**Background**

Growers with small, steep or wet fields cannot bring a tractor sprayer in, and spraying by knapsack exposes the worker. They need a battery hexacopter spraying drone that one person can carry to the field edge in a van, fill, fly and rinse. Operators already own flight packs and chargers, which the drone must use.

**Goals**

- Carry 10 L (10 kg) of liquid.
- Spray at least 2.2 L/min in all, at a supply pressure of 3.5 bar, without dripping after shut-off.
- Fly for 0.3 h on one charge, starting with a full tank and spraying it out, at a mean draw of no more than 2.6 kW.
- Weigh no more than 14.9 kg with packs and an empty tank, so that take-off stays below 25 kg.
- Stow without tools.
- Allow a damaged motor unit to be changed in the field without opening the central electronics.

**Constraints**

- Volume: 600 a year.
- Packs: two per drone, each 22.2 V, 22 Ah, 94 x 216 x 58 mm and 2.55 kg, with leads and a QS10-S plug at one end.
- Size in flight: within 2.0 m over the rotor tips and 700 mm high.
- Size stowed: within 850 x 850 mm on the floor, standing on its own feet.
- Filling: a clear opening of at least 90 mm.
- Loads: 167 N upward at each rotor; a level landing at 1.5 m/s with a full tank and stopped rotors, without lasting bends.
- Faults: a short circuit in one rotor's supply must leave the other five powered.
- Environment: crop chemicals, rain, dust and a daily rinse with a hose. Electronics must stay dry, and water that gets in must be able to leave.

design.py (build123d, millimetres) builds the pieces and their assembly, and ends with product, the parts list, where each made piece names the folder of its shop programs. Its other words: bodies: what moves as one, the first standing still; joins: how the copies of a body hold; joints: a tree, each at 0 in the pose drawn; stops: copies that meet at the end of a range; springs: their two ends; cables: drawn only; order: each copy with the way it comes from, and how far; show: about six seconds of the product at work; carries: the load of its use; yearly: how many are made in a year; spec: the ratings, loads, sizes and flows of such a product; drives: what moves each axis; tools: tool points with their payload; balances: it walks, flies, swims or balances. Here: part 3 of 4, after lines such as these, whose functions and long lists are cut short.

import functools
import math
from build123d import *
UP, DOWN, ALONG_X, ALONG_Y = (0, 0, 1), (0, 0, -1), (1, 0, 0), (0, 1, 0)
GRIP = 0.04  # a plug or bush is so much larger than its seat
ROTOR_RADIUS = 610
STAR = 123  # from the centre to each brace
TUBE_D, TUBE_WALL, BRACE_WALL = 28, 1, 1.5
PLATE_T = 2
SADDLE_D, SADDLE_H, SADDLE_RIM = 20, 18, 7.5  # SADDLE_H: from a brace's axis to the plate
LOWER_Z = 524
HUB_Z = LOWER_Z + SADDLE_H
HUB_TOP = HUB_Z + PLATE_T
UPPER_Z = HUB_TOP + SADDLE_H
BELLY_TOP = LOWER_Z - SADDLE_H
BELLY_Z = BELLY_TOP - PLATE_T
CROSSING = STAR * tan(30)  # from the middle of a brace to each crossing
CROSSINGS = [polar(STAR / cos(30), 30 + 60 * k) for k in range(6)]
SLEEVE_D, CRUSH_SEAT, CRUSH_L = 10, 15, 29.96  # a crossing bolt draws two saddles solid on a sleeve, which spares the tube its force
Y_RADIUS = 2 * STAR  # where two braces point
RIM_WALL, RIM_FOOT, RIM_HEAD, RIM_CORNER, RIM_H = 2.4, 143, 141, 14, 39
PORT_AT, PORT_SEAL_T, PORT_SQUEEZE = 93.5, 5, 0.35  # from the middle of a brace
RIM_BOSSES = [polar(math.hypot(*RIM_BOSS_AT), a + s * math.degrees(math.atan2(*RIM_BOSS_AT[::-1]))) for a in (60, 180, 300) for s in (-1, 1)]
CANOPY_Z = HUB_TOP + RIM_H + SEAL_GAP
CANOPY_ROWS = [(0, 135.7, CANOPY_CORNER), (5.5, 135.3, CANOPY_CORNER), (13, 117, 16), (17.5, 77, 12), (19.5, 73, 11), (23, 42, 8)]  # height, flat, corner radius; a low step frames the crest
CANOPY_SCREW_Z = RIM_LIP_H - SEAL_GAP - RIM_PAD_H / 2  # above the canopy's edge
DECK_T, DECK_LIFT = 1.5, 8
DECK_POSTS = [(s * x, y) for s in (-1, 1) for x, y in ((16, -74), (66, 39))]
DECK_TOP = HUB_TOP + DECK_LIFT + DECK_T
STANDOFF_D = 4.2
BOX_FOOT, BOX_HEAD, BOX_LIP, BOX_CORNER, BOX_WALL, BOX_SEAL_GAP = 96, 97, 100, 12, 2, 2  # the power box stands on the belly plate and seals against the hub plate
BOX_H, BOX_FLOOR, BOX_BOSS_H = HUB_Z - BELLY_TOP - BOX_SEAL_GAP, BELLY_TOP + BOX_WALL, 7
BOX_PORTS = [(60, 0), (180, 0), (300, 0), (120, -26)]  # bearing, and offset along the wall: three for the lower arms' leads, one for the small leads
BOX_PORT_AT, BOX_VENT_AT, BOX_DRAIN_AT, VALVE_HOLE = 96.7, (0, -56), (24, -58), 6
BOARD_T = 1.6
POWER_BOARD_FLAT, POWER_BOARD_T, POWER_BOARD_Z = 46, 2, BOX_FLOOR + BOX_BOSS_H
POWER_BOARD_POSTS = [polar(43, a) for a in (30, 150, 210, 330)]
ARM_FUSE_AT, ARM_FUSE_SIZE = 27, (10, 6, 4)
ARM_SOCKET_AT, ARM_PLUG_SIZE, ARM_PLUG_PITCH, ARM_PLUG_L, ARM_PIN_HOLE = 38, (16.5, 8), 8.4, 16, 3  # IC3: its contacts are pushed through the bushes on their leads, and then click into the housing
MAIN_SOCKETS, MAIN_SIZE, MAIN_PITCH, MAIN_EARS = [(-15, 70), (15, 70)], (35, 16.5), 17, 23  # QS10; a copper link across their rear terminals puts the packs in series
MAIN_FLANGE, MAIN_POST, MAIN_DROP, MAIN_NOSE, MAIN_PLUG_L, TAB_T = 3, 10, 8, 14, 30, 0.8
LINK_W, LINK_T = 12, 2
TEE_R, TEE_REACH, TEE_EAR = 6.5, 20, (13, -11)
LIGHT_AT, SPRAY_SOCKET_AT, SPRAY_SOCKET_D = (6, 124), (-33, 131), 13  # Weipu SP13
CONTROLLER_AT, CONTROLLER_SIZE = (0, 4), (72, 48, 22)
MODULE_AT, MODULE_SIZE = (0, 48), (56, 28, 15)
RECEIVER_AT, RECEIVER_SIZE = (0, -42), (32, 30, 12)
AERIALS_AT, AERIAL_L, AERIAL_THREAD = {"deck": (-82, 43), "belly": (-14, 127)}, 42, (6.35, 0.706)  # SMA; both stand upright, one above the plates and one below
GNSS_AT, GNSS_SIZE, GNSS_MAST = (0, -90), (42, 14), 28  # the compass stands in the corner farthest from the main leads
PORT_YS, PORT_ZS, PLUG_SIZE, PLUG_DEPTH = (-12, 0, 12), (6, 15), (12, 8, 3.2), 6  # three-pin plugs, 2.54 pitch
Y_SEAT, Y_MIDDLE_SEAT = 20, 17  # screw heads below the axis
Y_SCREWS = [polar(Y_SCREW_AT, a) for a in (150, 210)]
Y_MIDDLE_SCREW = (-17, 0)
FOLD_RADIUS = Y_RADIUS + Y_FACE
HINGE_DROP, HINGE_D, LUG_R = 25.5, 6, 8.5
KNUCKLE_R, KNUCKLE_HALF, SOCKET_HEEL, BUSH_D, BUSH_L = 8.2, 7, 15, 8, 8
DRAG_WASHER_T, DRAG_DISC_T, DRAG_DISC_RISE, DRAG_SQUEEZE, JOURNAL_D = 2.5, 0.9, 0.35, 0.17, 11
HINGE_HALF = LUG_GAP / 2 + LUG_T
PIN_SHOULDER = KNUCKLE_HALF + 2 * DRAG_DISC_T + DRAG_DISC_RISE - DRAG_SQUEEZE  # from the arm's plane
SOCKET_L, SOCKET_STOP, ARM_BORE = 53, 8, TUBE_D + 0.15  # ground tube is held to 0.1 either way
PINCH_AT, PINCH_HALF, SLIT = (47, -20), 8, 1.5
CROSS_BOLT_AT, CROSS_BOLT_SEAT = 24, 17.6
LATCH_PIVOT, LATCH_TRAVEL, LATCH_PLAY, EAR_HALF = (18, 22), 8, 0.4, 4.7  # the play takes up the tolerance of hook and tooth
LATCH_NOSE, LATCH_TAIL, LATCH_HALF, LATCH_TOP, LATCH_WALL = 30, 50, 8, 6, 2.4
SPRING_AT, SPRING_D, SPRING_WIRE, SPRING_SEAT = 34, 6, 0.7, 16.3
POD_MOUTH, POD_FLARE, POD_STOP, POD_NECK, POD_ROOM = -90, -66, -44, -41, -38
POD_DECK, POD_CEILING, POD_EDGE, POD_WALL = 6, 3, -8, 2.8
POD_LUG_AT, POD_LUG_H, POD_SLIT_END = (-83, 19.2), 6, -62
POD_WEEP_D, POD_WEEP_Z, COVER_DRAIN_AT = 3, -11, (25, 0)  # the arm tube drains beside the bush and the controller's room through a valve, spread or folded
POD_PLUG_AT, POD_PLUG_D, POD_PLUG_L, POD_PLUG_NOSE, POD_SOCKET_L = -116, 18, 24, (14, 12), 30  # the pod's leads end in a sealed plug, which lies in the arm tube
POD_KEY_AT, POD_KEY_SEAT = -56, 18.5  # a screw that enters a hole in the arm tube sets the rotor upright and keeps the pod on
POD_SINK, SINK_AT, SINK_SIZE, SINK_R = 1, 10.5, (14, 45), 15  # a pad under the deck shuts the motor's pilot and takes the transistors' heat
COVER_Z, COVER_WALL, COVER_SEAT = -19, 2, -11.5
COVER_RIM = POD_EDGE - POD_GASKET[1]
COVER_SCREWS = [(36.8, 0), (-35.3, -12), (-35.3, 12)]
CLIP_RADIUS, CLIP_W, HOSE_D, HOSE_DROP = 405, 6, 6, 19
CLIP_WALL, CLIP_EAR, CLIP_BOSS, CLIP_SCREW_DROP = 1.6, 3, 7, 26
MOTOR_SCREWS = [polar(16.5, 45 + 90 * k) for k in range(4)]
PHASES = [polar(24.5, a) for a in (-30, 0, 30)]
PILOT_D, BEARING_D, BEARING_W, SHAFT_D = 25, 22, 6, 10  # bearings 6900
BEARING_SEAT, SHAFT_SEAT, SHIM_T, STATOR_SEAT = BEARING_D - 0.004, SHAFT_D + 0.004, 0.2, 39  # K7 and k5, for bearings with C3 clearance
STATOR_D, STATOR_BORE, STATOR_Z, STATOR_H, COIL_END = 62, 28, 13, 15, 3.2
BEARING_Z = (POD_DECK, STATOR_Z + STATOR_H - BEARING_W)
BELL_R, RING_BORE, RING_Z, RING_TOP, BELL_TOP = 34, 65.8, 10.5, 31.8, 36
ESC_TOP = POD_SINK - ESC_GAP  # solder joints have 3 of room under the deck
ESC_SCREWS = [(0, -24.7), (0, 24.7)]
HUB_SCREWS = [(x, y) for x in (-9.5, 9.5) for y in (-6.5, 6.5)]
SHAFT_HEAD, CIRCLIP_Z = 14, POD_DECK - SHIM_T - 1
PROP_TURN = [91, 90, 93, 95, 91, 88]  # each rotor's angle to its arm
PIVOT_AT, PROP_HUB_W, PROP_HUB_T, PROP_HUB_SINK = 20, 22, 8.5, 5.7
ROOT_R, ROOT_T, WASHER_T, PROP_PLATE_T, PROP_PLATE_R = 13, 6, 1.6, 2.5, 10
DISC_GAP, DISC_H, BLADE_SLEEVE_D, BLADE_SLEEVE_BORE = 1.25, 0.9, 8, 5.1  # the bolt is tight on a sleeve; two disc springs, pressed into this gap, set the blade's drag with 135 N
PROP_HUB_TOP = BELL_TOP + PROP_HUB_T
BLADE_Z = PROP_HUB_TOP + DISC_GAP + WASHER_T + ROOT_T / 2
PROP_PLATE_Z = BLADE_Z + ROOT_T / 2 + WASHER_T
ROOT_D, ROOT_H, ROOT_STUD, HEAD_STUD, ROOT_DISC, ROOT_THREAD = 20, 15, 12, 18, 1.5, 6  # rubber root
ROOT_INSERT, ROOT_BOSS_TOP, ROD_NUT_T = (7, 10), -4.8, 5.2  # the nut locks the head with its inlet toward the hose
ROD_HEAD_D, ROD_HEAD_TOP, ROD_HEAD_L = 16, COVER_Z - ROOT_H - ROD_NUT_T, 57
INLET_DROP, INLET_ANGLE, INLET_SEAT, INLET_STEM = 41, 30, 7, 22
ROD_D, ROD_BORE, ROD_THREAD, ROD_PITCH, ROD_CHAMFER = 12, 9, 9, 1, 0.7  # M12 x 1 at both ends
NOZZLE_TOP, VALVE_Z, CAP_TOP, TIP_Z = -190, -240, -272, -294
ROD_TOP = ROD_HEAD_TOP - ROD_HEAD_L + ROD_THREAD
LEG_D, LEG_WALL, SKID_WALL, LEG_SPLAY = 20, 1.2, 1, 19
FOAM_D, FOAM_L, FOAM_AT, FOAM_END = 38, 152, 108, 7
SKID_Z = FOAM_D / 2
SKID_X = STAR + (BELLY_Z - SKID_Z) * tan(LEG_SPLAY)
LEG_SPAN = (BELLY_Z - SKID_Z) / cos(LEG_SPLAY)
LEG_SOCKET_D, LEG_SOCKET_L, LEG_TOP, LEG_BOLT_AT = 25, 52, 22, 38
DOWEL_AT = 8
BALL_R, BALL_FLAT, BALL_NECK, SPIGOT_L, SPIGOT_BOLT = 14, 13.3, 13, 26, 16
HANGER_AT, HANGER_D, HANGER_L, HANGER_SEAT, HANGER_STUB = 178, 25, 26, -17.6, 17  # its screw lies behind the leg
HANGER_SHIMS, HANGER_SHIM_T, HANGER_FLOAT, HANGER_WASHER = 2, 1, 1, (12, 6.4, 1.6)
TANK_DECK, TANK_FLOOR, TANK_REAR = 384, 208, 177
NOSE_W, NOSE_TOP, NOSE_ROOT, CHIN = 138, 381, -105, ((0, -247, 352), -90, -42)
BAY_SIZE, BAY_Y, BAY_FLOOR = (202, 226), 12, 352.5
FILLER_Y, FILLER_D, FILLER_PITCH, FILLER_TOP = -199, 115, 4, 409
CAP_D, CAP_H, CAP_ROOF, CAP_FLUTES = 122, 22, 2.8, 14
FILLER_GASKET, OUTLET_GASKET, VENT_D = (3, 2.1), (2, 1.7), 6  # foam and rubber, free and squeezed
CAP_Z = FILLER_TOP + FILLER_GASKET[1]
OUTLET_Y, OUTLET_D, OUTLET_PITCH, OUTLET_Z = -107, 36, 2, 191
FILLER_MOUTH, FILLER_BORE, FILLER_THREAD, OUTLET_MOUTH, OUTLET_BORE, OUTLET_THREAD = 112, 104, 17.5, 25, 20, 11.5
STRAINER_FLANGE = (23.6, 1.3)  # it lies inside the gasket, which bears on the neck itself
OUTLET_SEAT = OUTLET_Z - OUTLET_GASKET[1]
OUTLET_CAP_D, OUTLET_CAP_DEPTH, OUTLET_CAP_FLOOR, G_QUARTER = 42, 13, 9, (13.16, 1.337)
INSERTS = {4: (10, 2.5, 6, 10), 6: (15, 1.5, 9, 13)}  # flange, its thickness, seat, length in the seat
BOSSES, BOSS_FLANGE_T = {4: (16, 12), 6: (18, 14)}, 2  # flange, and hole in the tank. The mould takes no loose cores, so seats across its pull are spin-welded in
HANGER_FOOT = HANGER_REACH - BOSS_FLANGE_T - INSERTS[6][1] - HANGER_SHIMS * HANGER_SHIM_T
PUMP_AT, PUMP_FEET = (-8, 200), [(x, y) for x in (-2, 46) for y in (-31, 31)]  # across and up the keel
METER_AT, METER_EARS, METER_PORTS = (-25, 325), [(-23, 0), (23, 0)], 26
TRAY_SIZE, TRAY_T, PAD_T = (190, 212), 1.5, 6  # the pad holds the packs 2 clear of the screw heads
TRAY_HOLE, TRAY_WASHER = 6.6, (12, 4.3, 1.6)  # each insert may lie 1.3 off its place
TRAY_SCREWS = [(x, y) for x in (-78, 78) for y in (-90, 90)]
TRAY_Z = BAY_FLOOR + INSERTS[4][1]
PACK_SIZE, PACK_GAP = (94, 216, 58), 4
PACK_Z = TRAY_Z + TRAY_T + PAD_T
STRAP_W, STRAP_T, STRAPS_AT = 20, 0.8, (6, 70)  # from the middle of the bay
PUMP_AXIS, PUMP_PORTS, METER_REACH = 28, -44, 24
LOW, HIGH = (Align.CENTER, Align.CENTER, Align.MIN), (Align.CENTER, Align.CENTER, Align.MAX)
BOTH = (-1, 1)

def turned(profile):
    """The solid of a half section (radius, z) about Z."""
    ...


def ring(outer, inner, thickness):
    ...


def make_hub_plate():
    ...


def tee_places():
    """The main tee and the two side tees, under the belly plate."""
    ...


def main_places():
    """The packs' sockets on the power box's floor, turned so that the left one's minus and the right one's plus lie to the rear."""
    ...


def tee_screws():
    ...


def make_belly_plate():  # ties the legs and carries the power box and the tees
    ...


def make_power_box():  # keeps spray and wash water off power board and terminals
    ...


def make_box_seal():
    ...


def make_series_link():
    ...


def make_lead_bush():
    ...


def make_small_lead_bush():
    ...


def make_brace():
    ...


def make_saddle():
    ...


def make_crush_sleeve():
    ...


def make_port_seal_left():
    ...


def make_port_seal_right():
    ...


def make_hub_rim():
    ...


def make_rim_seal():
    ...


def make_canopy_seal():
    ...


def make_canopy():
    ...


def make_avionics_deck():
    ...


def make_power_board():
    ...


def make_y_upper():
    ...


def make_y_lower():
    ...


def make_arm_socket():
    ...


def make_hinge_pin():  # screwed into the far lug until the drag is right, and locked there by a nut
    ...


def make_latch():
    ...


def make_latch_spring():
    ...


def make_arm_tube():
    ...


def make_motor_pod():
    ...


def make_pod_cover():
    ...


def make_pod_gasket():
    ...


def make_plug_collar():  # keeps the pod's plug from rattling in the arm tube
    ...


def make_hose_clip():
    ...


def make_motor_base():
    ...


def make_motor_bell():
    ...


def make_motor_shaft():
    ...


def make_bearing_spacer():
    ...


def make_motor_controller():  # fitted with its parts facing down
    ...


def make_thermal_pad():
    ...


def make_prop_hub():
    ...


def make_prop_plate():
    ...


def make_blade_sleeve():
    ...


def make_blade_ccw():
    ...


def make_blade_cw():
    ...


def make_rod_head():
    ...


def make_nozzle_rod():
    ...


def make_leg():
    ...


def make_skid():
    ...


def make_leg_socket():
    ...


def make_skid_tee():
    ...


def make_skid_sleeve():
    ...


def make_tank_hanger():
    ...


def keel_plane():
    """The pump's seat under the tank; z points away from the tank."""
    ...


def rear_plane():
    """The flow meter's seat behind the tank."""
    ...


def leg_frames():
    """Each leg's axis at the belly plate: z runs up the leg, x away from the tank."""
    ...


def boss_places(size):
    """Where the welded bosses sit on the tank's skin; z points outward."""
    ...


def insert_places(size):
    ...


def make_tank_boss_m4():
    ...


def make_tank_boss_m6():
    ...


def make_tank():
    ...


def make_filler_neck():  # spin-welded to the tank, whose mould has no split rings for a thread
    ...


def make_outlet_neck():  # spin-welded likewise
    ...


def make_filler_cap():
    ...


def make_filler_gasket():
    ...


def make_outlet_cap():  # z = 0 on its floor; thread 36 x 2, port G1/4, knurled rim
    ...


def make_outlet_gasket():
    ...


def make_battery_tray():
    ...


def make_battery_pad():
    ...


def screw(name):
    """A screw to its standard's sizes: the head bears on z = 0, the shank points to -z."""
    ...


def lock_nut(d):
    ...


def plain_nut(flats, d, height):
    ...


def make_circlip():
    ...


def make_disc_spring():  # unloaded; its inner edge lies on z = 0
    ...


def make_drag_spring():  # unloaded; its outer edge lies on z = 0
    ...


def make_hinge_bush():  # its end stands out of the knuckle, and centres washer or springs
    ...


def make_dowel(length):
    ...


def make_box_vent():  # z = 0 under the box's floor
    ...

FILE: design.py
def make_drain_valve():  # z = 0 under the floor; notches in its barb let the water in, down to the flap
    r = VALVE_HOLE / 2 + 0.1
    with BuildPart() as valve:
        add(turned([(0, -1.8), (4.5, -1.8), (5.5, -1), (5.5, 0), (r, 0), (r, BOX_WALL), (r + 0.5, BOX_WALL), (r - 0.3, BOX_WALL + 1.5), (1.8, BOX_WALL + 1.5), (1.8, -1.2), (0, -1.2)]))
        with Locations((0, 0, BOX_WALL)):
            Box(10, 1.5, 2, align=LOW, mode=Mode.SUBTRACT)
    return valve.part


def make_phase_seal():  # its flange lies on z = 0
    return turned([(1.2, -0.8), (2.8, -0.8), (2.8, 0), (2.2, 0), (2.2, POD_DECK - POD_CEILING - 0.4), (1.9, POD_DECK - POD_CEILING), (1.2, POD_DECK - POD_CEILING)])


def make_bearing_outer_ring():  # with the balls, and the seals set back from its faces
    r = BEARING_D / 2
    return turned([(7.1, 0.3), (r - 1.7, 0.3), (r - 1.7, 0), (r, 0), (r, BEARING_W), (r - 1.7, BEARING_W), (r - 1.7, BEARING_W - 0.3), (7.1, BEARING_W - 0.3)])


def make_vent_valve():  # z = 0 under the cap's roof
    r = VENT_D / 2 + 0.2
    return turned([(1.5, CAP_ROOF + 1), (r + 1, CAP_ROOF + 1), (r + 1.8, CAP_ROOF), (r, CAP_ROOF), (r, 0), (r + 0.8, 0), (r - 0.6, -2), (0.5, -9), (0, -9), (0, -7), (1.5, -2)])


@functools.cache
def make_stator_stack():
    with BuildPart() as stack:
        with BuildSketch():
            Circle(STATOR_D / 2)
            Circle(STATOR_BORE / 2, mode=Mode.SUBTRACT)
            with PolarLocations(0, 24):
                Polygon((20.5, -1.3), (29.4, -2.4), (29.4, -0.8), (32, -0.8), (32, 0.8), (29.4, 0.8), (29.4, 2.4), (20.5, 1.3), align=None, mode=Mode.SUBTRACT)
        extrude(amount=STATOR_H)
    return stack.part


def make_stator_windings():
    with BuildPart() as windings:
        for face, way in ((0, -1), (STATOR_H, 1)):
            add(turned([(20, face), (29.6, face), (29.6, face + way * 2), (28.4, face + way * COIL_END), (21, face + way * COIL_END), (20, face + way * 2)]))
        with Locations((0, 0, -COIL_END), (0, 0, STATOR_H + COIL_END)):
            with PolarLocations(25, 24):
                Box(12, 0.8, 2 * COIL_END - 1.5, mode=Mode.SUBTRACT)
        with BuildSketch():
            with PolarLocations(0, 24):
                Polygon((20.7, -1.2), (29.2, -2.2), (29.2, 2.2), (20.7, 1.2), align=None)
        extrude(amount=STATOR_H)
    return windings.part


def make_magnets():
    with BuildPart() as magnets:
        with BuildSketch():
            Circle(RING_BORE / 2)
            Circle(STATOR_D / 2 + 0.4, mode=Mode.SUBTRACT)
            with PolarLocations(RING_BORE / 2 - 1.2, 28):
                Rectangle(2, 1.2, mode=Mode.SUBTRACT)
        extrude(amount=STATOR_H)
    return magnets.part


def studded(height, stud):
    return turned([(0, stud), (ROOT_THREAD / 2, stud), (ROOT_THREAD / 2, 0), (ROOT_D / 2, 0), (ROOT_D / 2, -height), (0, -height)])


def make_rod_root():  # the rubber, with its upper stud
    return studded(ROOT_H - ROOT_DISC, ROOT_STUD)


def make_rod_root_stud():  # the disc that is bonded under the rubber
    return studded(ROOT_DISC, HEAD_STUD)


def make_inlet_stem():
    return turned([(1.25, -4), (2.5, -4), (2.5, 0), (3.6, 0), (3.6, INLET_STEM), (2.5, INLET_STEM), (2.5, INLET_STEM - 6), (1.25, INLET_STEM - 6)])


def make_inlet_fitting():
    with BuildPart() as fitting:
        add(turned([(1.25, -4), (2.5, -4), (2.5, 0), (5.9, 0), (5.9, 15.9), (5.3, 16.5), (3.1, 16.5), (3.1, 2), (1.25, 2)]))
        with BuildSketch():
            RegularPolygon(6, 6, major_radius=False)
            Circle(4, mode=Mode.SUBTRACT)
        extrude(amount=4)
    return fitting.part


def collar(hose):
    """The release collar of a push-in fitting, standing on its mouth."""
    return ring(hose + 4, hose + 0.2, 2.5)


def make_nozzle_body():  # z = 0 at its top; the anti-drip valve points to +x
    foot, valve = CAP_TOP - NOZZLE_TOP, VALVE_Z - NOZZLE_TOP
    with BuildPart() as body:
        add(turned([(0, 0), (7.5, 0), (9, -2), (9, -28), (8, -30), (8, foot + 12), (9.5, foot + 10), (9.5, foot), (8.5, foot), (8.5, foot - 12), (0, foot - 12)]))
        add(Location((0, 0, valve), (0, 90, 0)) * turned([(0, 0), (7, 0), (7, 9), (12, 10), (13, 12), (13, 22), (11, 24), (7.5, 24), (7, 35), (0, 35)]))
        with Locations(Location((17, 0, valve), (0, 90, 0))):
            with PolarLocations(13, 8):
                Box(1.6, 3, 10, mode=Mode.SUBTRACT)
        add(turned([(0, 0), (ROD_D / 2, 0), (ROD_D / 2, -ROD_THREAD - 1.5), (3, -ROD_THREAD - 1.5), (3, foot + 10), (6, foot + 10), (6, foot - 12), (0, foot - 12)]), mode=Mode.SUBTRACT)
    return body.part


def make_nozzle_cap():  # z = 0 at its top
    depth = TIP_Z - CAP_TOP
    with BuildPart() as cap:
        add(turned([(0, 0), (12, 0), (12, depth + 9), (8.5, depth), (0, depth)]))
        with BuildSketch(Plane.YZ):
            Polygon((-13, -2), (-17, -5), (-17, -13), (-8, depth + 2), (8, depth + 2), (17, -13), (17, -5), (13, -2), align=None)
        extrude(amount=1.8, both=True)
        add(turned([(0, 0), (8.5, 0), (8.5, -17), (5, -17), (5, depth), (0, depth)]), mode=Mode.SUBTRACT)
    return cap.part


def make_nozzle_tip():  # z = 0 under its flange; the fan spreads along x. It is turned by its flats in the cap's round seat, and the cap clamps it on the gasket
    with BuildPart() as tip:
        add(turned([(0.5, -11), (3, -11), (5, -7), (5, 0), (7.5, 0), (7.5, 2), (2, 2), (2, -7), (0.5, -8.5)]))
        with Locations((0, 0, -11)):
            Box(12, 1.2, 3, mode=Mode.SUBTRACT)
            with Locations((0, -5, 0), (0, 5, 0)):
                Box(12, 2, 11, mode=Mode.SUBTRACT)
    return tip.part


def make_nozzle_strainer():  # z = 0 under its flange
    return turned([(3.5, 0), (7.5, 0), (7.5, 1), (4.5, 1), (4.5, 20), (3.5, 20)])


def make_tank_insert(size):  # drawn to the root of its knurl, which stands 0.25 higher and melts into the boss
    flange, t, seat, length = INSERTS[size]
    r = seat / 2 + 0.03
    return turned([(size / 2, t), (flange / 2, t), (flange / 2, 0), (r, 0), (r, 1 - length), (r - 1, -length), (0, -length), (0, 1.5 - length), (size / 2, 1.5 - length)])


def make_outlet_strainer():
    flange, t = STRAINER_FLANGE
    with BuildPart() as strainer:
        add(turned([(8.5, 0), (flange / 2, 0), (flange / 2, t), (OUTLET_BORE / 2 - 0.2, t), (9, 40), (0, 40), (0, 38.5), (7.7, 38.5)]))
        with Locations((0, 0, 28)):
            with PolarLocations(8.5, 12):
                Box(5, 1, 16, mode=Mode.SUBTRACT)
    return strainer.part


def make_outlet_elbow():  # seats on z = 0, thread toward -z, hose from +x
    with BuildPart() as elbow:
        add(turned([(0, -7), (G_QUARTER[0] / 2, -7), (G_QUARTER[0] / 2, 0), (7.5, 0), (7.5, 5.6), (9, 5.6), (9, 24), (7, 26), (0, 26)]))
        with BuildSketch():
            RegularPolygon(8, 6, major_radius=False)
        extrude(amount=5.5)
        with Locations(Location((0, 0, 16.5), (0, 90, 0))):
            Cylinder(7.4, 24, align=LOW)
            Cylinder(3.4, 24, align=LOW, mode=Mode.SUBTRACT)
            with Locations((0, 0, 6)):
                Cylinder(5.1, 18, align=LOW, mode=Mode.SUBTRACT)
        with Locations((0, 0, -7)):
            Cylinder(3.5, 27.5, align=LOW, mode=Mode.SUBTRACT)
    return elbow.part

def make_pump_case():  # z = 0 on its feet; the head lies toward -x, the inlet toward +y
    with BuildPart() as case:
        with BuildSketch():
            with Locations((22, 0)):
                RectangleRounded(62, 76, 5)
            with Locations(*PUMP_FEET):
                Circle(2.5, mode=Mode.SUBTRACT)
        extrude(amount=3)
        with Locations((22, 0, 0)):
            Box(50, 24, 9, align=LOW)
        with BuildSketch(Plane.YZ.offset(-24)):
            with Locations((0, PUMP_AXIS)):
                Circle(23)
        extrude(amount=80)
        with BuildSketch(Plane.YZ.offset(-24)):
            with Locations((0, PUMP_AXIS)):
                RectangleRounded(50, 48, 8)
        extrude(amount=-34)
        with BuildSketch(Plane.YZ.offset(-58)):
            with Locations((0, PUMP_AXIS)):
                RectangleRounded(30, 34, 6)
        extrude(amount=-9)
        with Locations(Location((PUMP_PORTS, 0, PUMP_AXIS), (90, 0, 0))):
            Cylinder(8, 76)
            with Locations((0, 0, -30)):
                Cylinder(5.1, 16, mode=Mode.SUBTRACT)
            with Locations((0, 0, 30)):
                Cylinder(4.1, 16, mode=Mode.SUBTRACT)
        add(Location((0, 0, PUMP_AXIS), (0, 90, 0)) * turned([(0, -38), (3.02, -38), (3.02, -33), (10, -33), (10, -23), (3.02, -23), (3.02, -1), (12.5, -1), (12.5, 37), (3.02, 37), (3.02, 56), (0, 56)]), mode=Mode.SUBTRACT)
    return case.part


def make_pump_rotor():  # about z: shaft, magnet and eccentric
    with BuildPart() as rotor:
        add(turned([(0, -37.95), (3, -37.95), (3, 0), (12, 0), (12, 36), (3, 36), (3, 55.5), (0, 55.5)]))
        with Locations((1.5, 0, -28)):
            Cylinder(8, 8)
    return rotor.part


def make_flow_meter():  # z = 0 on its ears; the liquid rises along +y
    with BuildPart() as meter:
        with BuildSketch():
            SlotCenterToCenter(2 * METER_EARS[1][0], 11)
            with Locations(*METER_EARS):
                Circle(2.25, mode=Mode.SUBTRACT)
        extrude(amount=3)
        add(turned([(0, 0), (12, 0), (12, 12), (17, 14), (17, 35), (15, 37), (0, 37)]))
        with Locations(Location((0, 0, METER_PORTS), (90, 0, 0))):
            Cylinder(7, 2 * METER_REACH)
            Cylinder(4.1, 2 * METER_REACH, mode=Mode.SUBTRACT)
    return meter.part


def make_hose_tee(stem, hose):
    """A push-in tee with a mounting ear: its run lies along x, and its stem is turned by the angle stem from +y toward -z."""
    with BuildPart() as tee:
        Cylinder(TEE_R - 0.3, 2 * TEE_REACH, rotation=(0, 90, 0))
        Cylinder(TEE_R - 0.6, TEE_REACH, rotation=(-90 - stem, 0, 0), align=LOW)
        with BuildSketch(Plane.XY.offset(TEE_R)):
            with Locations((TEE_EAR[0], TEE_EAR[1] / 2)):
                SlotCenterToCenter(-TEE_EAR[1], 8, rotation=90)
            with Locations(TEE_EAR):
                Circle(1.65, mode=Mode.SUBTRACT)
        extrude(amount=-4)
        Cylinder(HOSE_D / 2 + 0.1, 2 * TEE_REACH, rotation=(0, 90, 0), mode=Mode.SUBTRACT)
        Cylinder(2, TEE_REACH, rotation=(-90 - stem, 0, 0), align=LOW, mode=Mode.SUBTRACT)
        with Locations(Rot(-90 - stem, 0, 0) * Pos(0, 0, 7)):
            Cylinder(hose / 2 + 0.1, TEE_REACH, align=LOW, mode=Mode.SUBTRACT)
    return tee.part


def make_tee_collars(stem, hose):
    return Compound([*[Rot(0, 90 * s, 0) * Pos(0, 0, TEE_REACH) * collar(HOSE_D) for s in BOTH], Rot(-90 - stem, 0, 0) * Pos(0, 0, TEE_REACH) * collar(hose)])


def case(size, radius):
    with BuildPart() as box:
        with BuildSketch():
            RectangleRounded(*size[:2], radius)
        extrude(amount=size[2])
        chamfer(box.edges().group_by(Axis.Z)[-1], 1)
    return box.part


def port_places():
    """The flight controller's twelve ports, in its own frame; x points out of each."""
    return {(side, y, z): Location((side * CONTROLLER_SIZE[0] / 2, y, z), (0, 0, 90 - 90 * side)) for side in BOTH for y in PORT_YS for z in PORT_ZS}


def make_flight_controller():
    with BuildPart() as controller:
        add(case(CONTROLLER_SIZE, 4))
        with Locations(*port_places().values()):
            Box(2 * PLUG_DEPTH, PLUG_SIZE[1] - GRIP, PLUG_SIZE[2] - GRIP, mode=Mode.SUBTRACT)
    return controller.part


def make_signal_plug():
    with BuildPart() as plug:
        Box(*PLUG_SIZE)
        chamfer(plug.edges().filter_by(Axis.X).group_by(Axis.Z)[0], 0.6)
    return plug.part


def make_aerial():  # stands on z = 0; its bulkhead thread points to -z
    r = AERIAL_THREAD[0] / 2
    return turned([(0, -5.5), (r, -5.5), (r, 0), (4.5, 0), (4.5, 10), (3.5, 12), (3, AERIAL_L - 1.5), (1.5, AERIAL_L), (0, AERIAL_L)])


def make_gnss():  # on its mast
    r, top = GNSS_SIZE[0] / 2, GNSS_MAST + GNSS_SIZE[1]
    return turned([(0, 0), (12, 0), (12, 2), (4, 5), (4, GNSS_MAST), (r, GNSS_MAST), (r, top - 5), (r - 3, top - 1.5), (r - 9, top), (0, top)])


def keyed_block(width, height, length):
    """The section of a power plug, with two corners cut off as its key, along z."""
    with BuildPart() as block:
        Box(width, height, length, align=LOW)
        chamfer(block.edges().filter_by(Axis.Z).group_by(Axis.X)[0], height / 4)
    return block.part


def make_power_socket(size, back, front):
    """Its body runs from z = -back to 0, and its nose on to front."""
    with BuildPart() as socket:
        add(Pos(0, 0, -back) * keyed_block(*size, back))
        add(keyed_block(size[0] - 2.2 + GRIP, size[1] - 2.2 + GRIP, front))
    return socket.part


def make_power_plug(size, depth, length):
    with BuildPart() as plug:
        add(keyed_block(*size, length))
        add(keyed_block(size[0] - 2.2, size[1] - 2.2, depth), mode=Mode.SUBTRACT)
    return plug.part


def make_main_socket():  # z = 0 under its flange and gasket; it faces -z
    poles = [(s * MAIN_PITCH / 2, 0, MAIN_POST) for s in BOTH]
    with BuildPart() as socket:
        add(Location((0, 0, -MAIN_DROP), (180, 0, 0)) * make_power_socket(MAIN_SIZE, MAIN_DROP + 6, MAIN_NOSE))
        with BuildSketch():
            RectangleRounded(MAIN_SIZE[0] + 4, MAIN_SIZE[1] + 4.5, 3)
            SlotCenterToCenter(2 * MAIN_EARS, 9)
            with Locations((-MAIN_EARS, 0), (MAIN_EARS, 0)):
                Circle(1.65, mode=Mode.SUBTRACT)
        extrude(amount=MAIN_FLANGE)
        with Locations(*poles):
            Cylinder(4.5, 4, align=HIGH)
            Cylinder(2.5, 9, align=HIGH, mode=Mode.SUBTRACT)  # M5
    return socket.part


def make_main_lug():  # its eye lies on z = 0, its barrel points to +x
    with BuildPart() as lug:
        with BuildSketch():
            with Locations((3.5, 0)):
                SlotCenterToCenter(7, 10)
            Circle(2.65, mode=Mode.SUBTRACT)
        extrude(amount=TAB_T)
        with BuildSketch(Plane.YZ.offset(8)):
            with Locations((0, 3.7)):
                Circle(3.5)
                Circle(3, mode=Mode.SUBTRACT)
        extrude(amount=8)
    return lug.part


def pod_connector(length):
    """The moulded body of either half, from its face at z = 0 to its tail."""
    r = POD_PLUG_D / 2
    return turned([(0, 0), (r - 0.5, 0), (r, 0.5), (r, length - 8), (r - 2, length), (0, length)])


def pod_plug_nose(grip):
    """It is keyed by a flat."""
    d, length = POD_PLUG_NOSE
    with BuildPart() as nose:
        Cylinder((d + grip) / 2, length, align=LOW)
        split(bisect_by=Plane.YZ.offset(d / 2 - 1), keep=Keep.BOTTOM)
    return nose.part


def make_pod_plug():
    with BuildPart() as plug:
        add(pod_connector(POD_PLUG_L))
        add(FLIP * pod_plug_nose(GRIP))
    return plug.part


def make_pod_socket():
    with BuildPart() as socket:
        add(pod_connector(POD_SOCKET_L))
        add(pod_plug_nose(0), mode=Mode.SUBTRACT)
    return socket.part


def make_spray_socket():  # z = 0 under the plate; it faces -z
    r = SPRAY_SOCKET_D / 2
    return turned([(0, 8), (r, 8), (r, 0), (9.75, 0), (9.75, -2), (8, -2), (8, -11), (0, -11)])


def make_spray_plug():  # z = 0 on the socket's face
    return turned([(0, 0), (8, 0), (8, 7), (9.4, 7), (9.4, -6), (7.5, -7), (7.5, -28), (8.2, -28), (8.2, -39), (5, -42), (0, -42)])


def make_pack():
    with BuildPart() as pack:
        Box(*PACK_SIZE, align=LOW)
        fillet(pack.edges(), 3)
        with BuildSketch(Plane.XY.offset(PACK_SIZE[2])):  # the button and the window of its charge gauge
            with Locations((32, -92)):
                Circle(7.5)
                Circle(6.5, mode=Mode.SUBTRACT)
            with Locations((-28, -68)):
                RectangleRounded(10, 56, 3)
        extrude(amount=-1, mode=Mode.SUBTRACT)
    return pack.part


def make_strap():
    width, height = 2 * PACK_SIZE[0] + PACK_GAP, PACK_Z + PACK_SIZE[2] - TRAY_Z
    with BuildPart() as strap:
        with BuildSketch(Plane.XZ):
            with Locations((0, height / 2)):
                RectangleRounded(width + 2 * STRAP_T, height + 2 * STRAP_T, 1 + STRAP_T)
                RectangleRounded(width, height, 1, mode=Mode.SUBTRACT)
        extrude(amount=STRAP_W / 2, both=True)
    return strap.part


# ---------------------------------------------------------------- places
SIX, SPRAYING = range(6), range(4)  # the side and rear arms carry nozzles
FLIP, TO_Y, FROM_Y = Rot(180, 0, 0), Rot(-90, 0, 0), Rot(90, 0, 0)  # turn +z to -z, to +y, to -y
ARMS = [Location((0, 0, UPPER_Z if k % 2 else LOWER_Z), (0, 0, 60 * k)) for k in SIX]
SIDES = [arm * Rot(0, 0, 60) for arm in ARMS]  # x points at the middle of the brace that carries this arm's leads
BRACES = [side * Location((STAR, 0, 0), (0, 0, 90)) for side in SIDES]
FORKS = [arm * Pos(Y_RADIUS, 0, 0) for arm in ARMS]
FOLDS = [arm * Pos(FOLD_RADIUS, 0, 0) for arm in ARMS]
HINGES = [fold * Pos(0, 0, -HINGE_DROP) for fold in FOLDS]
LATCHES = [fold * Pos(LATCH_PIVOT[0], 0, LATCH_PIVOT[1]) for fold in FOLDS]
PODS = [arm * Pos(ROTOR_RADIUS, 0, 0) for arm in ARMS]
PROPS = [pod * Rot(0, 0, turn) for pod, turn in zip(PODS, PROP_TURN)]
PIVOTS = [[prop * Rot(0, 0, turn) * Pos(PIVOT_AT, 0, 0) for turn in (0, 180)] for prop in PROPS]
NOZZLES = PODS[:len(SPRAYING)]
CLIPS = [ARMS[k] * Pos(CLIP_RADIUS, 0, 0) for k in SPRAYING]
INLETS = [pod * Location((0, 0, ROD_HEAD_TOP - INLET_DROP), (0, INLET_ANGLE - 90, 0)) * Pos(0, 0, INLET_SEAT) for pod in NOZZLES]
ARM_PLUGS = [Rot(0, 0, 60 * k + 60) * Plane((ARM_SOCKET_AT + 8, 0, POWER_BOARD_Z + POWER_BOARD_T + ARM_PLUG_SIZE[1] / 2), x_dir=(0, -1, 0), z_dir=ALONG_X).location for k in SIX]
BOX_BUSHES = [Rot(0, 0, turn) * Location((BOX_PORT_AT, y, LOWER_Z), (0, -90, 0)) for turn, y in BOX_PORTS]
BRACE_BUSHES = [side * Location((STAR - TUBE_D / 2, 0, 0), (0, 90, 180)) for side in SIDES]
POD_BUSHES, POD_PLUGS = ([pod * Location((x, 0, 0), (0, 90, 0)) for pod in PODS] for x in (POD_STOP, POD_PLUG_AT))
AERIALS = [Pos(*AERIALS_AT["deck"], DECK_TOP), Pos(*AERIALS_AT["belly"], BELLY_Z) * FLIP]
LUGS = [Location((x, y - MAIN_PITCH / 2, BOX_FLOOR + MAIN_POST), (0, 0, -90 - 25 * s)) for s, (x, y) in zip(BOTH, MAIN_SOCKETS)]
MAINS, SPRAY_SOCKET = main_places(), Pos(*SPRAY_SOCKET_AT, BELLY_Z)
PORTS = {key: Pos(*CONTROLLER_AT, DECK_TOP) * place for key, place in port_places().items()}
TEES, LEGS = tee_places(), leg_frames()
LEG_BOLTS = [(LEG_SOCKET_D, LEG_BOLT_AT), (HANGER_D, HANGER_AT)]
FEET = [leg * Pos(0, 0, -LEG_SPAN) for leg in LEGS]
HANGERS = [leg * Location((0, 0, -HANGER_AT), (0, 90, 0)) for leg in LEGS]  # z runs along the screw, away from the tank
SKIDS = [Rot(0, 0, turn) * Pos(SKID_X, 0, SKID_Z) for turn in (0, 180)]
SKID_BOLTS = [foot * Rot(0, LEG_SPLAY + 90, 0) for foot in FEET]
SKID_BOLT_SEAT = math.sqrt(BALL_R**2 - 2.1**2)
PUMP, METER = (seat * Pos(0, 0, BOSS_FLANGE_T + INSERTS[4][1]) for seat in (keel_plane(), rear_plane()))
ELBOW = Location((0, OUTLET_Y, OUTLET_SEAT - OUTLET_CAP_FLOOR)) * Rot(0, 0, 115) * FLIP
PACKS = [Pos(s * (PACK_SIZE[0] + PACK_GAP) / 2, BAY_Y, PACK_Z) for s in BOTH]
BOLT_TOP = UPPER_Z + SADDLE_H
WORLD = Location()

SCREWS = {
    "Crossing bolt": "ISO4762 M6x85",  # A4-80: four of them hold the legs
    "Rim screw": "TAPPING 2.9x13", "Canopy screw": "TAPPING 2.2x9.5",
    "Board screw": "ISO7380 M3x6", "Tee screw": "ISO7380 M3x12", "Main socket screw": "ISO7380 M3x12", "Terminal screw": "ISO7380 M5x8", "Box screw": "TAPPING 2.9x8",
    "Y screw": "ISO7380 M4x40", "Y middle screw": "ISO7380 M4x25", "Pinch screw": "ISO4762 M4x16", "Cross bolt": "ISO4762 M3x40",
    "Pod screw": "ISO4762 M3x12", "Pod key screw": "ISO7380 M4x6", "Motor screw": "ISO10642 M3x10", "Controller screw": "ISO7380 M3x6", "Cover screw": "ISO4762 M3x8",
    "Hub screw": "ISO4762 M3x8", "Blade bolt": "ISO7380 M5x20", "Clip screw": "TAPPING 2.2x9.5",
    "Leg bolt": "ISO7380 M4x35", "Foot screw": "ISO7380 M4x12", "Skid screw": "ISO7380 M4x35", "Hanger screw": "ISO7380 M6x20",
    "Tray screw": "ISO7380 M4x10", "Pump screw": "ISO4762 M4x12",
}

if __name__ == "__main__":
    bolt = {name: screw(size) for name, size in SCREWS.items()}
    brace, saddle, arm_bush, drain_valve, dowel = make_brace(), make_saddle(), make_lead_bush(), make_drain_valve(), make_dowel(8)
    y_upper, y_lower, socket, latch, latch_pin, spring = make_y_upper(), make_y_lower(), make_arm_socket(), make_latch(), make_dowel(2 * LATCH_HALF), make_latch_spring()
    hinge_pin, bush, thin_nut, arm_tube, pod, cover = make_hinge_pin(), make_hinge_bush(), plain_nut(10, HINGE_D, 3.2), make_arm_tube(), make_motor_pod(), make_pod_cover()
    controller, thermal_pad, base, bell, shaft, circlip = make_motor_controller(), make_thermal_pad(), make_motor_base(), make_motor_bell(), make_motor_shaft(), make_circlip()
    stack, windings, magnets, magnet_ring = make_stator_stack(), make_stator_windings(), make_magnets(), ring(2 * BELL_R, RING_BORE, RING_TOP - RING_Z)
    outer_ring, inner_ring, shim = make_bearing_outer_ring(), ring(13.8, SHAFT_D, BEARING_W), ring(16, SHAFT_D + 0.1, SHIM_T)
    crush_sleeve, left_seal, right_seal = make_crush_sleeve(), make_port_seal_left(), make_port_seal_right()
    pod_plug, pod_socket, plug_collar, rod_nut = make_pod_plug(), make_pod_socket(), make_plug_collar(), plain_nut(10, ROOT_THREAD, ROD_NUT_T)
    small_boss, large_boss = make_tank_boss_m4(), make_tank_boss_m6()
    hanger_shim, hanger_washer, tray_washer = ring(13, 7, HANGER_SHIM_T), ring(*HANGER_WASHER), ring(*TRAY_WASHER)
    prop_hub, prop_plate, blade_sleeve, washer, disc_spring = make_prop_hub(), make_prop_plate(), make_blade_sleeve(), ring(16, 8.4, WASHER_T), make_disc_spring()
    clip, root_insert, root, rod_head, rod = make_hose_clip(), ring(ROOT_INSERT[0], ROOT_THREAD, -ROOT_INSERT[1]), make_rod_root(), make_rod_head(), make_nozzle_rod()
    stem, fitting, small_collar = make_inlet_stem(), make_inlet_fitting(), collar(HOSE_D)
    nozzle, nozzle_cap, tip, tip_strainer, tip_gasket = make_nozzle_body(), make_nozzle_cap(), make_nozzle_tip(), make_nozzle_strainer(), ring(16, 7, 2)
    leg, leg_socket, skid, skid_tee, sleeve, hanger = make_leg(), make_leg_socket(), make_skid(), make_skid_tee(), make_skid_sleeve(), make_tank_hanger()
    small_insert, large_insert, pack, strap = make_tank_insert(4), make_tank_insert(6), make_pack(), make_strap()
    side_tee, side_collars, signal_plug = make_hose_tee(0, HOSE_D), make_tee_collars(0, HOSE_D), make_signal_plug()
    arm_socket, arm_plug = make_power_socket(ARM_PLUG_SIZE, 10, 7.5), make_power_plug(ARM_PLUG_SIZE, 7.5, ARM_PLUG_L)
    main_socket, main_plug, lug = make_main_socket(), make_power_plug(MAIN_SIZE, MAIN_NOSE, MAIN_PLUG_L), make_main_lug()
    standoff, aerial, aerial_nut = ring(STANDOFF_D, 3, DECK_LIFT + PLATE_T), make_aerial(), plain_nut(8, AERIAL_THREAD[0], 1.7)
    drag_spring, drag_washer, spacer, pod_gasket, phase_seal = make_drag_spring(), ring(16, 8.2, DRAG_WASHER_T), make_bearing_spacer(), make_pod_gasket(), make_phase_seal()
    assembly = Compound(children=[
        Pos(0, 0, HUB_Z) * make_hub_plate(),  # Hub plate-1
        Pos(0, 0, BELLY_Z) * make_belly_plate(),  # Belly plate-1
        *[place * brace for place in BRACES],  # Brace
        *[place * side * Pos(x, 0, -SADDLE_H) * saddle for place in BRACES for side in (WORLD, FLIP) for x in (-CROSSING, CROSSING)],  # Saddle
        *[place * Pos(x, 0, -CRUSH_SEAT) * crush_sleeve for place in BRACES for x in (-CROSSING, CROSSING)],  # Crush sleeve
        *[place * Pos(PORT_AT, 0, 0) * left_seal for place in BRACES[1::2]],  # Port seal left
        *[place * Pos(-PORT_AT, 0, 0) * right_seal for place in BRACES[1::2]],  # Port seal right
        *[Pos(x, y, BOLT_TOP) * bolt["Crossing bolt"] for x, y in CROSSINGS],  # Crossing bolt
        *[Pos(*at, z) * FLIP * lock_nut(6) for at, z in ((CROSSINGS[1], BELLY_Z), (CROSSINGS[4], BELLY_TOP))],  # Crossing nut
        Pos(0, 0, HUB_TOP) * make_rim_seal(),  # Rim seal-1
        Pos(0, 0, HUB_TOP) * make_hub_rim(),  # Hub rim-1
        *[Pos(x, y, HUB_Z) * FLIP * bolt["Rim screw"] for x, y in RIM_BOSSES],  # Rim screw
        Pos(0, 0, HUB_TOP + RIM_H) * make_canopy_seal(),  # Canopy seal-1
        Pos(0, 0, CANOPY_Z) * make_canopy(),  # Canopy-1
        *[Rot(0, 0, 60 * k) * Location((CANOPY_ROWS[0][1], 0, CANOPY_Z + CANOPY_SCREW_Z), (0, 90, 0)) * bolt["Canopy screw"] for k in SIX],  # Canopy screw
        *[Pos(x, y, HUB_Z) * standoff for x, y in DECK_POSTS],  # Standoff
        Pos(0, 0, DECK_TOP - DECK_T) * make_avionics_deck(),  # Avionics deck-1
        *[Pos(x, y, DECK_TOP) * bolt["Board screw"] for x, y in DECK_POSTS],  # Board screw
        Pos(*CONTROLLER_AT, DECK_TOP) * make_flight_controller(),  # Flight controller-1
        *[place * signal_plug for place in PORTS.values()],  # Signal plug
        Pos(*MODULE_AT, DECK_TOP) * case(MODULE_SIZE, 2),  # Power module-1
        Pos(*RECEIVER_AT, DECK_TOP) * case(RECEIVER_SIZE, 2),  # Radio receiver-1
        *[place * aerial for place in AERIALS],  # Aerial
        *[place * Pos(0, 0, -t) * FLIP * aerial_nut for place, t in zip(AERIALS, (DECK_T, PLATE_T))],  # Aerial nut
        Pos(*GNSS_AT, DECK_TOP) * make_gnss(),  # Satellite receiver-1
        Pos(*LIGHT_AT, BELLY_Z) * FLIP * case((24, 20, 8), 3),  # Status light-1
        Pos(0, 0, BELLY_TOP) * make_power_box(),  # Power box-1
        Pos(0, 0, BELLY_TOP + BOX_H) * make_box_seal(),  # Box seal-1
        Pos(*BOX_VENT_AT, BELLY_TOP) * make_box_vent(),  # Box vent-1
        Pos(0, 0, POWER_BOARD_Z) * make_power_board(),  # Power board-1
        *[Pos(x, y, POWER_BOARD_Z + POWER_BOARD_T) * bolt["Box screw"] for x, y in POWER_BOARD_POSTS],  # Box screw
        *[place * arm_socket for place in ARM_PLUGS],  # Arm lead socket
        *[place * arm_plug for place in ARM_PLUGS],  # Arm lead plug
        *[Rot(0, 0, 60 * k + 60) * Pos(ARM_FUSE_AT, 0, POWER_BOARD_Z + POWER_BOARD_T) * case(ARM_FUSE_SIZE, 1.5) for k in SIX],  # Arm fuse
        *[place * main_socket for place in MAINS],  # Main socket
        *[place * Pos(s * MAIN_EARS, 0, MAIN_FLANGE) * bolt["Main socket screw"] for place in MAINS for s in BOTH],  # Main socket screw
        *[place * Pos(s * MAIN_EARS, 0, BELLY_Z - BOX_FLOOR) * FLIP * lock_nut(3) for place in MAINS for s in BOTH],  # Small nut
        Pos(0, MAIN_SOCKETS[0][1] + MAIN_PITCH / 2, BOX_FLOOR + MAIN_POST) * make_series_link(),  # Series link-1
        *[place * lug for place in LUGS],  # Main lug
        *[place * Pos(s * MAIN_PITCH / 2, 0, MAIN_POST + (TAB_T if s == side else LINK_T)) * bolt["Terminal screw"] for side, place in zip(BOTH, MAINS) for s in BOTH],  # Terminal screw
        SPRAY_SOCKET * make_spray_socket(),  # Spray socket-1
        SPRAY_SOCKET * Pos(0, 0, PLATE_T) * plain_nut(17, SPRAY_SOCKET_D, 4),  # Spray socket nut-1
        SPRAY_SOCKET * Pos(0, 0, -11) * make_spray_plug(),  # Spray plug-1
        *[place * Pos(0, 0, -MAIN_DROP) * FLIP * main_plug for place in MAINS],  # Main plug
        TEES[0] * make_hose_tee(90, 8),  # Main tee-1
        TEES[0] * make_tee_collars(90, 8),  # Main tee collars-1
        *[place * side_tee for place in TEES[1:]],  # Side tee
        *[place * side_collars for place in TEES[1:]],  # Side tee collars
        *[Pos(x, y, BELLY_TOP) * bolt["Tee screw"] for x, y in tee_screws()],  # Tee screw
        *[place * Pos(*TEE_EAR, TEE_R - 4) * FLIP * lock_nut(3) for place in TEES],  # Small nut
        *[place * y_upper for place in FORKS],  # Y upper
        *[place * y_lower for place in FORKS],  # Y lower
        *[place * Pos(x, y, -Y_SEAT) * FLIP * bolt["Y screw"] for place in FORKS for x, y in Y_SCREWS],  # Y screw
        *[place * Pos(*Y_MIDDLE_SCREW, -Y_MIDDLE_SEAT) * FLIP * bolt["Y middle screw"] for place in FORKS],  # Y middle screw
        *[place * Pos(0, -PIN_SHOULDER, 0) * FROM_Y * hinge_pin for place in HINGES],  # Hinge pin
        *[place * Pos(0, HINGE_HALF, 0) * TO_Y * thin_nut for place in HINGES],  # Hinge nut
        *[place * side * bush for place in HINGES for side in (FROM_Y, TO_Y)],  # Hinge bush
        *[place * TO_Y * Pos(0, 0, KNUCKLE_HALF) * drag_washer for place in HINGES],  # Friction washer
        *[place * FROM_Y * Pos(0, 0, KNUCKLE_HALF + n * DRAG_DISC_T) * drag_spring for place in HINGES for n in range(2)],  # Hinge spring
        *[place * socket for place in FOLDS],  # Arm socket
        *[place * Pos(PINCH_AT[0], -PINCH_HALF, PINCH_AT[1]) * FROM_Y * bolt["Pinch screw"] for place in FOLDS],  # Pinch screw
        *[place * Pos(CROSS_BOLT_AT, 0, -CROSS_BOLT_SEAT) * FLIP * bolt["Cross bolt"] for place in FOLDS],  # Cross bolt
        *[place * latch for place in LATCHES],  # Latch
        *[place * Pos(0, -LATCH_HALF, 0) * TO_Y * latch_pin for place in LATCHES],  # Latch pin
        *[place * Pos(SPRING_AT, 0, SPRING_SEAT) * spring for place in FOLDS],  # Latch spring
        *[place * Pos(SOCKET_STOP, 0, 0) * arm_tube for place in FOLDS],  # Arm tube
        *[place * pod for place in PODS],  # Motor pod
        *[place * Pos(POD_LUG_AT[0], s * POD_LUG_AT[1], POD_LUG_H) * bolt["Pod screw"] for place in PODS for s in BOTH],  # Pod screw
        *[place * arm_bush for place in (*POD_BUSHES, *BRACE_BUSHES, *BOX_BUSHES[:3])],  # Lead bush
        BOX_BUSHES[3] * make_small_lead_bush(),  # Small lead bush-1
        *[place * pod_plug for place in POD_PLUGS],  # Pod plug
        *[place * FLIP * pod_socket for place in POD_PLUGS],  # Pod socket
        *[place * Pos(0, 0, 4) * plug_collar for place in POD_PLUGS],  # Plug collar
        *[place * Pos(POD_KEY_AT, 0, -POD_KEY_SEAT) * FLIP * bolt["Pod key screw"] for place in PODS],  # Pod key screw
        *[place * Pos(x, y, POD_CEILING) * phase_seal for place in PODS for x, y in PHASES],  # Phase seal
        *[place * base for place in PODS],  # Motor base
        *[place * Pos(x, y, POD_SINK) * FLIP * bolt["Motor screw"] for place in PODS for x, y in MOTOR_SCREWS],  # Motor screw
        *[place * Pos(0, 0, z) * outer_ring for place in PODS for z in BEARING_Z],  # Bearing outer ring
        *[place * Pos(0, 0, z) * inner_ring for place in PODS for z in BEARING_Z],  # Bearing inner ring
        *[place * Pos(0, 0, BEARING_Z[0] + BEARING_W) * spacer for place in PODS],  # Bearing spacer
        *[place * Pos(0, 0, STATOR_Z) * stack for place in PODS],  # Motor stator
        *[place * Pos(0, 0, STATOR_Z) * windings for place in PODS],  # Motor windings
        *[place * Pos(0, 0, RING_Z) * magnet_ring for place in PROPS],  # Motor rotor ring
        *[place * Pos(0, 0, STATOR_Z) * magnets for place in PROPS],  # Motor magnets
        *[place * bell for place in PROPS],  # Motor bell
        *[place * shaft for place in PROPS],  # Motor shaft
        *[place * Pos(0, 0, POD_DECK - SHIM_T) * shim for place in PODS],  # Shaft shim
        *[place * Pos(0, 0, CIRCLIP_Z) * circlip for place in PODS],  # Shaft circlip
        *[place * Pos(0, 0, ESC_TOP) * thermal_pad for place in PODS],  # Thermal pad
        *[place * Pos(0, 0, ESC_TOP) * FLIP * controller for place in PODS],  # Motor controller
        *[place * Pos(x, y, ESC_TOP - BOARD_T) * FLIP * bolt["Controller screw"] for place in PODS for x, y in ESC_SCREWS],  # Controller screw
        *[place * Pos(0, 0, COVER_RIM) * pod_gasket for place in PODS],  # Pod gasket
        *[place * cover for place in PODS],  # Pod cover
        *[place * Pos(x, y, COVER_SEAT) * FLIP * bolt["Cover screw"] for place in PODS for x, y in COVER_SCREWS],  # Cover screw
        *[place * Pos(*COVER_DRAIN_AT, COVER_Z) * drain_valve for place in PODS],  # Drain valve
        Pos(*BOX_DRAIN_AT, BELLY_TOP) * drain_valve,  # Drain valve-7
        *[place * Pos(0, 0, BELL_TOP) * prop_hub for place in PROPS[0::2]],  # Prop hub CCW
        *[place * Pos(0, 0, BELL_TOP) * prop_hub for place in PROPS[1::2]],  # Prop hub CW
        *[place * Pos(x, y, PROP_HUB_TOP - PROP_HUB_SINK) * bolt["Hub screw"] for place in PROPS for x, y in HUB_SCREWS],  # Hub screw
        *[place * Pos(0, 0, BLADE_Z) * make_blade_ccw() for pair in PIVOTS[0::2] for place in pair],  # Blade CCW

        *[place * Pos(0, 0, BLADE_Z) * make_blade_cw() for pair in PIVOTS[1::2] for place in pair],  # Blade CW
        *[place * Pos(0, 0, PROP_HUB_TOP) * blade_sleeve for pair in PIVOTS for place in pair],  # Blade sleeve
        *[place * Pos(0, 0, PROP_HUB_TOP + DISC_GAP / 2) * side * disc_spring for pair in PIVOTS for side in (FLIP, WORLD) for place in pair],  # Disc spring
        *[place * Pos(0, 0, PROP_HUB_TOP + DISC_GAP) * washer for pair in PIVOTS for place in pair],  # Thrust washer
        *[place * Pos(0, 0, PROP_PLATE_Z - WASHER_T) * washer for pair in PIVOTS for place in pair],  # Blade washer
        *[place * Pos(0, 0, PROP_PLATE_Z) * prop_plate for place in PROPS[0::2]],  # Prop plate CCW
        *[place * Pos(0, 0, PROP_PLATE_Z) * prop_plate for place in PROPS[1::2]],  # Prop plate CW
        *[place * Pos(0, 0, PROP_PLATE_Z + PROP_PLATE_T) * bolt["Blade bolt"] for pair in PIVOTS for place in pair],  # Blade bolt
        *[place * clip for place in CLIPS],  # Hose clip
        *[place * Pos(0, -CLIP_EAR, -CLIP_SCREW_DROP) * FROM_Y * bolt["Clip screw"] for place in CLIPS],  # Clip screw
        *[place * Pos(0, 0, COVER_Z) * FLIP * root_insert for place in NOZZLES],  # Root insert
        *[place * Pos(0, 0, COVER_Z) * root for place in NOZZLES],  # Rod root
        *[place * Pos(0, 0, COVER_Z - ROOT_H) * FLIP * make_rod_root_stud() for place in NOZZLES],  # Rod root stud
        *[place * Pos(0, 0, ROD_HEAD_TOP) * rod_nut for place in NOZZLES],  # Rod nut
        *[place * Pos(0, 0, ROD_HEAD_TOP) * rod_head for place in NOZZLES],  # Rod head
        *[place * stem for place in INLETS],  # Inlet stem
        *[place * Pos(0, 0, INLET_STEM) * fitting for place in INLETS],  # Inlet fitting
        *[place * Pos(0, 0, INLET_STEM + 16.5) * small_collar for place in INLETS],  # Inlet collar
        *[place * Pos(0, 0, ROD_TOP) * rod for place in NOZZLES],  # Nozzle rod
        *[place * Pos(0, 0, NOZZLE_TOP) * nozzle for place in NOZZLES],  # Nozzle body
        *[place * Pos(0, 0, CAP_TOP) * nozzle_cap for place in NOZZLES],  # Nozzle cap
        *[place * Pos(0, 0, CAP_TOP - 13) * tip_strainer for place in NOZZLES],  # Nozzle strainer
        *[place * Pos(0, 0, CAP_TOP - 15) * tip_gasket for place in NOZZLES],  # Nozzle gasket
        *[Pos((place * Pos(0, 0, CAP_TOP - 17)).position) * tip for place in NOZZLES],  # Nozzle tip
        *[place * leg_socket for place in LEGS],  # Leg socket
        *[place * Rot(0, LEG_SPLAY, 0) * Pos(DOWEL_AT, 0, PLATE_T - 8) * dowel for place in LEGS],  # Leg dowel
        *[place * Pos(0, 0, -LEG_TOP) * leg for place in LEGS],  # Leg
        *[place * Pos(0, -d / 2, -z) * FROM_Y * bolt["Leg bolt"] for place in LEGS for d, z in LEG_BOLTS],  # Leg bolt
        *[place * Pos(0, d / 2, -z) * TO_Y * lock_nut(4) for place in LEGS for d, z in LEG_BOLTS],  # Leg nut
        *[place * Pos(0, 0, -HANGER_AT) * hanger for place in LEGS],  # Tank hanger
        *[place * Pos(0, 0, n * HANGER_SHIM_T - HANGER_FOOT) * hanger_shim for place in HANGERS for n in range(-HANGER_SHIMS, 0)],  # Hanger shim
        *[place * Pos(0, 0, HANGER_SEAT) * hanger_washer for place in HANGERS],  # Hanger washer
        *[place * Pos(0, 0, HANGER_SEAT + HANGER_WASHER[2]) * bolt["Hanger screw"] for place in HANGERS],  # Hanger screw
        *[place * skid_tee for place in FEET],  # Skid tee
        *[place * Location((LEG_D / 2, 0, BALL_NECK + SPIGOT_BOLT), (0, 90, 0)) * bolt["Foot screw"] for place in FEET],  # Foot screw
        *[place * skid for place in SKIDS],  # Skid
        *[place * Pos(0, 0, SKID_BOLT_SEAT) * bolt["Skid screw"] for place in SKID_BOLTS],  # Skid screw
        *[place * FLIP * Pos(0, 0, SKID_BOLT_SEAT) * lock_nut(4) for place in SKID_BOLTS],  # Leg nut
        *[place * side * Pos(0, 0, FOAM_AT) * sleeve for place in SKIDS for side in (FROM_Y, TO_Y)],  # Skid sleeve
        WORLD * make_tank(),  # Tank-1
        Pos(0, FILLER_Y, NOSE_TOP) * make_filler_neck(),  # Filler neck-1
        Pos(0, OUTLET_Y, TANK_FLOOR) * FLIP * make_outlet_neck(),  # Outlet neck-1
        *[place * small_boss for place in boss_places(4)],  # Tank boss M4
        *[place * large_boss for place in boss_places(6)],  # Tank boss M6
        *[place * small_insert for place in insert_places(4)],  # Tank insert M4
        *[place * large_insert for place in insert_places(6)],  # Tank insert M6
        Pos(0, FILLER_Y, CAP_Z) * make_filler_cap(),  # Filler cap-1
        Pos(0, FILLER_Y, CAP_Z) * make_vent_valve(),  # Vent valve-1
        Pos(0, FILLER_Y, CAP_Z - FILLER_GASKET[0]) * make_filler_gasket(),  # Filler gasket-1
        Pos(0, OUTLET_Y, OUTLET_SEAT) * make_outlet_strainer(),  # Outlet strainer-1
        Pos(0, OUTLET_Y, OUTLET_SEAT) * make_outlet_gasket(),  # Outlet gasket-1
        Pos(0, OUTLET_Y, OUTLET_SEAT) * make_outlet_cap(),  # Outlet cap-1
        ELBOW * make_outlet_elbow(),  # Outlet elbow-1
        ELBOW * Location((24, 0, 16.5), (0, 90, 0)) * collar(10),  # Outlet collar-1
        PUMP * make_pump_case(),  # Pump case-1
        PUMP * Location((0, 0, PUMP_AXIS), (0, 90, 0)) * make_pump_rotor(),  # Pump rotor-1
        *[PUMP * Pos(x, y, 3) * bolt["Pump screw"] for x, y in PUMP_FEET],  # Pump screw
        METER * make_flow_meter(),  # Flow meter-1
        *[METER * Pos(0, 0, METER_PORTS) * side * Pos(0, 0, METER_REACH) * collar(8) for side in (FROM_Y, TO_Y)],  # Flow meter collar
        *[METER * Pos(x, y, 3) * bolt["Pump screw"] for x, y in METER_EARS],  # Pump screw
        Pos(0, BAY_Y, TRAY_Z) * make_battery_tray(),  # Battery tray-1
        *[Pos(x, BAY_Y + y, TRAY_Z + TRAY_T) * tray_washer for x, y in TRAY_SCREWS],  # Tray washer
        *[Pos(x, BAY_Y + y, TRAY_Z + TRAY_T + TRAY_WASHER[2]) * bolt["Tray screw"] for x, y in TRAY_SCREWS],  # Tray screw
        Pos(0, BAY_Y, TRAY_Z + TRAY_T) * make_battery_pad(),  # Battery pad-1
        *[place * pack for place in PACKS],  # Battery pack
        *[Pos(0, BAY_Y + y, TRAY_Z) * strap for y in STRAPS_AT],  # Battery strap
    ])


# ---------------------------------------------------------------- product
def of(name, k=0, each=1):
    """The copies of a piece that belong to arm, leg or group k, which has `each` of them."""
    return [f"{name}-{k * each + n + 1}" for n in range(each)]


def one(name, k=0):
    return f"{name}-{k + 1}"


def handed(name, k, each=1):
    return of(f"{name} {'CW' if k % 2 else 'CCW'}", k // 2, each)


def at(place, *point):
    return [round(v, 2) for v in (place * Pos(*(point or (0, 0, 0)))).position]


def way(place, *direction):
    return [round(v, 4) for v in ((place * Pos(*direction)).position - place.position).normalized()]


def made(name, material, finish, **more):
    return {name: {"folder": name.lower().replace(" ", "_"), "material": material, "finish": finish, **more}}


def bought(name, material, finish, grams, **more):
    return {"bought": name, "material": material, "finish": finish, "grams": grams, **more}


def thread(male, d, pitch, start, end):
    return {"male": male, "d": d, "pitch": pitch, "from": [0, 0, start], "to": [0, 0, end]}


ALLOY, STRONG_ALLOY, CAST, NYLON = "aluminium 6061-T6", "aluminium 7075-T6", "aluminium A380", "PA6-GF30"
CARBON, GRAPHITE, WHITE, BLACK, BLUE, GREEN = "#33363a anodised", "#3a3d44 paint", "#e9eef4 paint", "black plastic", "#2743b8 plastic", "#3f9a4c plastic"
NATURAL = "#dde3ea plastic"
STATOR, ROTOR = "frameless outrunner motor stator 6215, 24 slots, 180 KV, 50 V 60 A", "frameless outrunner motor rotor 6215, 28 magnets N45SH in a steel ring"
NOZZLE = "spray nozzle M12 x 1 with diaphragm anti-drip valve, strainer, round-seat bayonet cap and flat fan tip 110-015"
PUMP_UNIT = "brushless motor with diaphragm pump head and controller, 44 to 60 V 60 W, 5 L/min, 3.5 bar, IP67"
BUFFER = "rubber buffer mount 20 x 15 M6, stainless studs 12 and 18 mm"
POD_CONNECTOR = "sealed keyed in-line {}, 2 x 60 A and 2 signal contacts, moulded on its leads, IP67"
METER_UNIT = "turbine flow meter 5 V, 0.3 to 6 L/min, push-in 8 mm"
FITTING, ELBOW_UNIT = "push-in fitting M5 with sealing washer, 6 mm tube, straight, acetal, 10 bar", "push-in elbow G1/4 with O-ring, 10 mm tube, acetal, 10 bar"
MAIN_TEE, SIDE_TEE = "push-in reducing tee 8 to 6 mm with mounting ear, 10 bar", "push-in tee 6 mm with mounting ear, 10 bar"
